**Hand-over after the visit: needle roller bearing for scooter gear cases**

The customer builds scooter gear cases and wheel hubs, and needs a compact needle roller bearing for a 20 mm shaft. They take 1,000,000 a year of this one size.

**What it fits**
- Shaft: 20 h5, ground, 58 to 64 HRC, with a 1 mm end chamfer. The needles run directly on it. It must stay free to slide lengthwise, and it goes in last.
- Housing bore: 26 R6 in light-metal gear cases, 26 N6 in steel hubs. There is no room for a clip or screw.
- Envelope: 26 mm outside, 20 mm wide, up to 0.2 mm under. Bearings of this size must interchange.
- Bore under the needles, once fitted: 20 F8 (20.020 to 20.053 mm).

**What it must do**
- Carry 2 kN radially at 6,000 rpm for 1,500 hours (basic rating life).
- Run at up to 8,000 rpm.
- Take 10 kN shocks with a static safety factor of 2.
- Tolerate 2 minutes of arc of shaft slope.
- Work in splashed gear oil, and stay tight in its housing at 100 °C. The case has its own seals.
- Arrive as one unit. Nothing may drop out before the shaft is in.

Mass isn't a concern at this size.

**Price:** the customer's target needs a works cost below 1.50 dollars.

**Our works:** volume makers of small steel bearing parts. They don't mould plastics and can't nitride. Thin parts come out of hardening 0.1 to 0.14 mm out on diameter, so please plan for that.

## Design

**Three millimetres between shaft and housing**

The shaft is 20 mm and the housing 26 mm, which leaves 3 mm a side for needles and an outer ring. An inner ring is out: the customer's shaft is already a raceway.

The shocks set a static rating of 2 × 10 = 20 kN. The steady duty is 2 kN for 1,500 h at 6,000 rpm, or 540 million turns. That needs a dynamic rating of 2 × 540^0.3 = 13.2 kN.

**How thick a needle**

I compare three diameters:

- 2.5 mm leaves a wall of about 0.48 mm. The hardened skins on its two faces add up to 0.54 mm, which leaves no tough core.
- 1.5 mm leaves a stout wall. About 28 needles fit, but they rate only 12.4 kN, or 1,200 h.
- 2 mm leaves a wall of 0.976 mm and meets the life, so I take it.

The needles are 15.8 mm long, with 15.2 mm bearing between their rounded edges.

**Caged or packed full**

Thirty-four 2 mm needles would fit side by side, with no cage to make. But neighbouring needles turn the same way, so their touching faces slide against each other. At 8,000 rpm the needles would circle at 20/44 of shaft speed, or 3,640 rpm, and each needle's surface moves at 4.6 m/s. Two of them rub at 9 m/s. A cage removes that contact and holds the needles parallel to the shaft.

With 22 needles the cage bars are about 1.0 mm wide on the pitch circle, equal to the strip's thickness. With 24 they would be 0.76 mm, hard to punch cleanly. With 18 the life falls to about 1,300 h.

- Static rating, ISO 76: 44 × (1 − 2/22.02) × 22 × 15.2 × 2 = 26.8 kN. I rate the bearing at 26.5 kN.
- Dynamic rating, ISO 281: 83 × 15.2^(7/9) × 22^(3/4) × 2^(29/27) = 14.7 kN.

**A cup drawn from strip**

A ring turned from bar would waste most of the bar and needs a long machine cycle. At a million a year and 1.50 dollars, I draw a cup from 1.2 mm strip instead. The steel is 16MnCr5, which is soft enough to draw and can be case-hardened afterwards. The bottom is pierced to 20.5 mm and becomes the first flange.

A 10 kN shock puts 5 × 10,000/22 = 2,270 N on the lowest needle, or 150 N per mm. The pressure on the raceway is then about 2,250 MPa and the contact's half-width 0.042 mm. The greatest shear lies 0.78 × 0.042 = 0.033 mm deep, well inside a case of 0.20 mm.

The thin cup takes its round shape from the housing. It is 26.02 mm when free, and is drawn here at 25.976 mm, the size of a ring gauge at the low limit of N6.

**Getting F8 out of a part that moves in the furnace**

F8 allows 0.033 mm. Needles to h6 use up 0.012 mm of it, so the raceway may vary by about 0.02 mm. Hardening alone leaves 0.1 mm or more. Matching needles to cups can't bridge that, as needles vary by only 0.006 mm. The raceway is therefore ground to 24.024 ± 0.01 mm, with the cup held in a ring of gauge size. The widest N6 hub is 0.013 mm wider than that ring. With needles taken at random, a raceway of 24.03 mm would overshoot F8 there by 0.002 mm. So the needles are matched to the cup in three grades of 0.002 mm, the thickest in the widest cups.

The cup's outside is ground first, to 26.02 ± 0.01 mm free. Left as hardened, it could lose its grip in a hot light-metal case. I leave 0.08 mm a side on both faces, as a cup can be 0.14 mm out. The wall is therefore ironed to 0.976 + 2 × 0.08 = 1.136 mm, which takes strip of 1.2 mm. Either face may lose up to 0.15 mm, so the case starts 0.35 mm deep. That leaves at least 0.20 mm on each face, 0.54 mm on the two together, and a core of 0.44 mm. Grinding twice adds cost, but both fits depend on it.

**Closing the open end**

A snap ring would need a groove in a wall under 1 mm thick, and would be another piece. I fold the cup's own edge inward instead. The wall steps down to 0.5 mm from 18.5 mm above the first flange's outer face, so that the fold doesn't bulge the raceway. The furthest a needle bears is about 18.3 mm. The lip is kept free of case, and its inside fold radius is 0.75 mm, or 1.5 thicknesses.

**A cage that guides and catches**

The cage is DC01 strip, 1.0 mm thick, with a 20.6 mm bore. That thickness carries the bars from radius 10.3 to 11.3 mm, across the pitch circle at 11.012 mm. A 0.5 mm strip at the same bore would stop short of it, and the needles would climb the bars' edges.

The pocket walls are 2.12 mm apart where the needle drives them. Near the bore, a ledge on each side narrows the mouth to 1.7 mm. With the shaft out, a needle sinks 0.14 mm and rests there; the shaft's chamfer lifts it again.

The pockets are punched in the flat. The strip is cut through a pocket, bent round, and butt-welded in each end ring. It is then tumbled and sized, and the bars are coined. Each end ring is 0.95 mm wide. The cage is 17.9 mm long between stops 18.3 mm apart.

**Needles for a shaft that slopes**

The needles are 100Cr6, hardened through. They are cut from wire, with ends formed on a header, then hardened, tumbled, ground centreless and polished. The last 2 mm at each end falls away by 0.01 mm. Two minutes of slope lifts the end of the bearing length by 7.6 × 0.00058 = 0.0044 mm, where the crown has already dropped about 0.007 mm. Needles in one bearing are sorted to within 0.002 mm, so that they share the load.

**Filling and closing**

No finished parts are bought, only strip, wire and preserving oil.

1. Set the cage on a magnetic mandrel.
2. Lay needles of the cup's grade in from outside. The mandrel draws them onto the ledges, clear of the raceway.
3. Slide the cup over them, open end first.
4. Withdraw the mandrel and fold the lip.
5. Demagnetise, wash, check that the cage spins, gauge a sample and oil.

**Check against the brief**

- Envelope: met. It is 26 mm nominal outside and 20 mm wide, with the 0.2 mm allowance kept.
- Bore F8: met by calculation in stiff steel hubs. The least is 24.014 − 2 × 1.996 = 20.022 mm, and the most, in the widest N6 housing, is 24.034 − 2 × 1.998 + 0.013 = 20.051 mm, against limits of 20.020 and 20.053 mm. A thin hub may stretch by more than the 0.002 mm left, so that has to be worked out from the customer's wall thickness. To be tested in light metal, which stretches more.
- Shocks: met, 26.5/10 = 2.65 against 2.
- Life: met by calculation, (14.7/2)^(10/3) = 772 million turns, or 2,100 h.
- 8,000 rpm: to be tested. I expect a limit near 10,000 rpm in oil.
- Shaft slope: the crown covers it; life under slope is to be tested.
- Tight at 100 °C: to be tested. The widest R6 bore grips the smallest cup by 26.01 − 25.976 = 0.034 mm cold. Light metal gives back about 0.024 mm, which leaves 0.010 mm. Without the ground outside there might be no grip left, as hardening can move a cup by 0.14 mm.
- Sliding shaft: met. The flange and lip clear it by 0.25 mm a side.
- Splashed oil: to be tested. It enters by those same gaps.
- One unit: met. Even the widest mouth, 1.8 mm, is narrower than a needle.
- Works cost: not costed. The drawn cup, the folded lip and the one-strip cage serve it; grinding the cup twice and matching the needles work against it. All the steps have to be priced against the 1.50 dollars before release.

Weak spots still open:

- With each pocket wall held to ±0.05 mm, side play runs from 0.02 to 0.23 mm. No needle is pinched, but the widest pockets guide loosely.
- At those limits the cage can float 0.26 mm. A centred shaft leaves at least 0.27 mm of room, but one pushed to the side of its play may just touch the cage. The pocket walls must be held closer than ±0.05 mm, which cuts both the float and the side play.
- The cage stays soft, as the works can't nitride it. If it wears in the speed test, nitriding must be bought in.
- The lip is quenched with the cup, and grinding the outside leaves it anywhere from 0.43 to 0.57 mm thick. First samples must show that it folds without cracking; if it cracks, the lip must be annealed before folding.

design.py (build123d, millimetres) builds the pieces and their assembly, and ends with product, the parts list, where each made piece names the folder of its shop programs. Its other words: bodies: what moves as one, the first standing still; joints: a tree, each at 0 in the pose drawn; couples: gears, screws, belts and cables; order: each copy with the way it comes from, and how far; show: about six seconds of the product at work; stands: false if it is held, hung or bolted down; mounted: what a wall, door or bench holds; set: formed after fitting; part_of: the larger machine; yearly: how many are made in a year; spec: the ratings, loads, sizes and flows of such a product; tolerances: datums, sizes and fits that matter, by piece.

FILE: design.py
"""Open drawn cup needle roller bearing, 20 x 26 x 20."""

from build123d import *


# Standard faces, ISO 3245, with the cup pressed in
SHAFT_D = 20  # runs on a hardened shaft, h5
OUTER_D = 26  # housing bore, N6 in steel and R6 in aluminium
WIDTH = 20  # may be 0.2 under
RADIAL_PLAY = 0.024  # makes the bore under the needles F8, in the widest N6 housing too
SEAT_D = OUTER_D - 0.024  # the low limit of N6, which is the standard's ring gauge
FREE_D = OUTER_D + 0.02  # the cup is ground to this before it is pressed in, for about 0.04 of interference

# Needles, ISO 3096
NEEDLES = 22
NEEDLE_D = 2
NEEDLE_L = 15.8
NEEDLE_EDGE_R = 0.3
CROWN = 0.01  # a side; takes the peak of pressure off each end
CROWN_L = 2
PITCH_R = (SHAFT_D + RADIAL_PLAY + NEEDLE_D) / 2

# Cup
CUP_T = 1.2  # strip and first flange; the wall is ironed, and ground on both faces to just under 1
FLANGE_BORE = 20.5  # of flange and lip, which stop the cage
FLANGE_R = 1.7  # outside of the drawn corner
LIP_T = 0.5  # thinned, so that it folds without bulging the raceway
LIP_R = 2.5 * LIP_T  # outside of the fold; the steel bears 1.5 thicknesses inside
RACE_END = 18.5  # the wall steps down to the lip from here, 0.2 past the furthest that a needle bears
STEP_L = 0.2
RACE_R = PITCH_R + NEEDLE_D / 2
RELIEF_R = SEAT_D / 2 - LIP_T
RELIEF_Z = RACE_END + STEP_L

# Cage
CAGE_T = 1  # reaches past the pitch circle
CAGE_BORE = 20.6  # 0.3 clear of the shaft
CAGE_W = 17.9  # floats 0.4 between flange and lip, and 0.13 in the narrowest cup with the thickest lip
CAGE_EDGE_R = 0.3
POCKET_L = NEEDLE_L + 0.2
POCKET_R = 0.25  # the least corner of a punch
GUIDE_W = NEEDLE_D + 0.12  # between the parallel faces that the needle drives, on the pitch circle
MOUTH_W = 1.7  # between the ledges, which catch a needle once it has sunk 0.14
LEDGE_R = CAGE_BORE / 2 + 0.05  # the ledges slope up from here
GUIDE_R = LEDGE_R + 0.3  # and meet the guide faces here
SEAM_TURN = -90  # the first pocket, with a butt weld in each end ring, lies on top
CAGE_R = (CAGE_BORE + CAGE_T) / 2  # middle of the strip
CAGE_Z = (CUP_T + WIDTH - LIP_T) / 2


def make_cup():
    """The wall's inside is the raceway. The first flange lies on z = 0 and takes the fitting mandrel; the lip is folded after filling."""
    outer_r, bore_r, lip_z = SEAT_D / 2, FLANGE_BORE / 2, WIDTH - LIP_T
    bends = {(outer_r, 0): FLANGE_R, (RACE_R, CUP_T): FLANGE_R - CUP_T, (outer_r, WIDTH): LIP_R, (RELIEF_R, lip_z): LIP_R - LIP_T}
    with BuildPart() as cup:
        with BuildSketch(Plane.XZ) as section:
            Polygon((bore_r, 0), (outer_r, 0), (outer_r, WIDTH), (bore_r, WIDTH), (bore_r, lip_z), (RELIEF_R, lip_z),
                    (RELIEF_R, RELIEF_Z), (RACE_R, RACE_END), (RACE_R, CUP_T), (bore_r, CUP_T), align=None)
            for corner, radius in bends.items():
                fillet(section.vertices().sort_by_distance(corner)[0], radius)
        revolve(axis=Axis.Z)
    return cup.part


def pocketed_ring(side):
    """Two end rings and straight bars. side: the points of a pocket's wall, from inside the bore outward."""
    with BuildPart() as pocket:
        with BuildSketch():
            Polygon(*[(r, -y) for r, y in side], *reversed(side), align=None)
        extrude(amount=POCKET_L / 2, both=True)
        fillet(pocket.edges().filter_by(Axis.Z, reverse=True).filter_by(Axis.Y, reverse=True), POCKET_R)
    with BuildPart() as ring:
        with BuildSketch(Plane.XZ) as section:
            with Locations((CAGE_R, 0)):
                Rectangle(CAGE_T, CAGE_W)
            fillet(section.vertices().group_by(Axis.X)[0], CAGE_EDGE_R)
        revolve(axis=Axis.Z)
        with PolarLocations(0, NEEDLES):
            add(pocket.part, mode=Mode.SUBTRACT)
    return ring.part


def make_cage():
    """Punched strip, rolled round and welded. Each side of a bar is coined to a guide face, with a ledge along the bore."""
    return pocketed_ring([(SHAFT_D / 2, MOUTH_W / 2), (LEDGE_R, MOUTH_W / 2), (GUIDE_R, GUIDE_W / 2), (RACE_R, GUIDE_W / 2)])


def needle_section():
    """Half a needle: a straight middle, a crown toward each end, and rounded edges that blend into it."""
    r, end = NEEDLE_D / 2, NEEDLE_L / 2
    with BuildSketch() as section:
        with BuildLine():
            Line((r, 0), (r, end - CROWN_L))
            TangentArc((r, end - CROWN_L), (r - CROWN, end), tangent=(0, 1))
            Polyline((r - CROWN, end), (0, end), (0, 0), (r, 0))
        make_face()
        fillet(section.vertices().sort_by_distance((r, end))[0], NEEDLE_EDGE_R)
        mirror(about=Plane.XZ)
    return section.sketch


def make_needle():
    """A flat-ended roller."""
    with BuildPart() as needle:
        with BuildSketch(Plane.XZ):
            add(needle_section())
        revolve(axis=Axis.Z)
    return needle.part


CUP_PLACE = Location((0, -WIDTH / 2, SEAT_D / 2), (-90, 0, 0))
CAGE_PLACE = CUP_PLACE * Location((0, 0, CAGE_Z), (0, 0, SEAM_TURN))
NEEDLE_PLACES = [CAGE_PLACE * place for place in PolarLocations(PITCH_R, NEEDLES)]

if __name__ == "__main__":
    needle = make_needle()
    assembly = Compound(children=[
        CUP_PLACE * make_cup(),  # Cup-1
        CAGE_PLACE * make_cage(),  # Cage-1
        *[place * needle for place in NEEDLE_PLACES],  # Needle
    ])

AXIS = [0, 1, 0]
CENTRE = CAGE_PLACE.position
SEATS = {n: place.position for n, place in enumerate(NEEDLE_PLACES, 1)}
LOWEST = min(SEATS, key=lambda n: SEATS[n].Z)
SPIN = -2 * RACE_R / NEEDLE_D  # turns of a needle in its pocket, to one turn of the cage
ROLLING = {"friction": True, "planet": True}
STATIC_RATING = 26500  # newtons, ISO 76

product = {
    "name": "Drawn cup needle roller bearing 20 x 26 x 20",
    "yearly": 1000000,
    "part_of": "scooter gear case",
    "stands": False,  # in use the cup is pressed into its housing
    "mounted": ["Cup-1"],
    "pieces": {
        "Cup": {"folder": "cup", "material": "case-hardening steel 16MnCr5", "finish": "bright steel", "set": True},
        "Cage": {"folder": "cage", "material": "steel DC01", "finish": "#6f787c steel"},
        "Needle": {"folder": "needle", "material": "bearing steel 100Cr6", "finish": "polished steel"},
    },
    "bodies": {"cup": ["Cup-1"], "cage": ["Cage-1"], **{f"needle {n}": [f"Needle-{n}"] for n in SEATS}},
    # No piece has a pivot: the needles lie loose in their pockets, and the cage rides on them and floats endwise
    "joints": [
        {"name": "orbit", "type": "hinge", "on": "cup", "moves": "cage", "at": CENTRE, "axis": AXIS},
        *[{"name": f"roll {n}", "type": "hinge", "on": "cage", "moves": f"needle {n}", "at": at, "axis": AXIS} for n, at in SEATS.items()],
    ],
    "couples": [
        {"follows": "orbit", "drive": "roll 1", "ratio": 1 / SPIN, "between": ["Needle-1", "Cup-1"], **ROLLING},
        *[{"follows": f"roll {n}", "drive": "roll 1", "ratio": 1, "between": [f"Needle-{n}", "Cup-1"], **ROLLING} for n in SEATS if n > 1],
    ],
    # The cage is filled on a magnetic mandrel, which draws each needle onto its ledges, and stays there until the cup is over it.
    # Then the lip is folded, and the bearing is demagnetised, washed and oiled.
    "order": [
        {"put": ["Cage-1"]},
        *[{"put": [f"Needle-{n}"], "from": (at - CENTRE).normalized(), "travel": 2 * NEEDLE_D} for n, at in SEATS.items()],
        {"put": ["Cup-1"], "from": [0, -1, 0], "travel": WIDTH + 5},
    ],
    "show": [{"move": {"roll 1": 360 * SPIN}, "seconds": 6, "steady": True}],
    "spec": {
        "size": [OUTER_D, WIDTH, OUTER_D], "grams": 25, "rpm": 10000, "celsius": [-30, 120],
        # The lowest needle's share is a line load from the shaft, which it passes straight to the raceway and none to the cage
        "loads": [{"on": f"Needle-{LOWEST}", "newtons": 5 * STATIC_RATING / NEEDLES, "way": [0, 0, -1]}],
    },
    "tolerances": {
        # The outside is ground first, and measured free: 26.01 to 26.03.
        # The raceway is ground and measured in a ring of the gauge's size. Its band leaves 20.022 to 20.038 under matched needles, which is F8.
        "Cup": {"datums": [[SEAT_D / 2, 0, WIDTH / 2], [(FLANGE_BORE + 1) / 2, 0, 0]],
                "features": [{"at": [SEAT_D / 2, 0, WIDTH / 2], "size": [0.034, 0.054], "ra": 0.4},
                             {"at": [RACE_R, 0, WIDTH / 2], "size": [-0.01, 0.01], "ra": 0.2}]},
        # At these limits a needle keeps 0.02 of side play, and the cage floats 0.04 to 0.26 on the needles, with 0.27 of room round the shaft.
        "Cage": {"datums": [[-CAGE_BORE / 2, 0, (POCKET_L + 1) / 2], [-CAGE_R, 0, CAGE_W / 2]],
                 "features": [{"at": [-CAGE_BORE / 2, 0, (POCKET_L + 1) / 2], "size": [-0.05, 0.05]}, {"at": [PITCH_R, GUIDE_W / 2, 0], "place": 0.05}]},
        # The needles of one bearing are sorted to within 0.002 of each other, and the thickest of the three grades go into the widest cups
        "Needle": {"datums": [[0, 0, -NEEDLE_L / 2]],
                   "features": [{"at": [NEEDLE_D / 2, 0, 0], "size": "h6", "ra": 0.1}, {"at": [0, 0, NEEDLE_L / 2], "place": 0.1}]},
    },
}
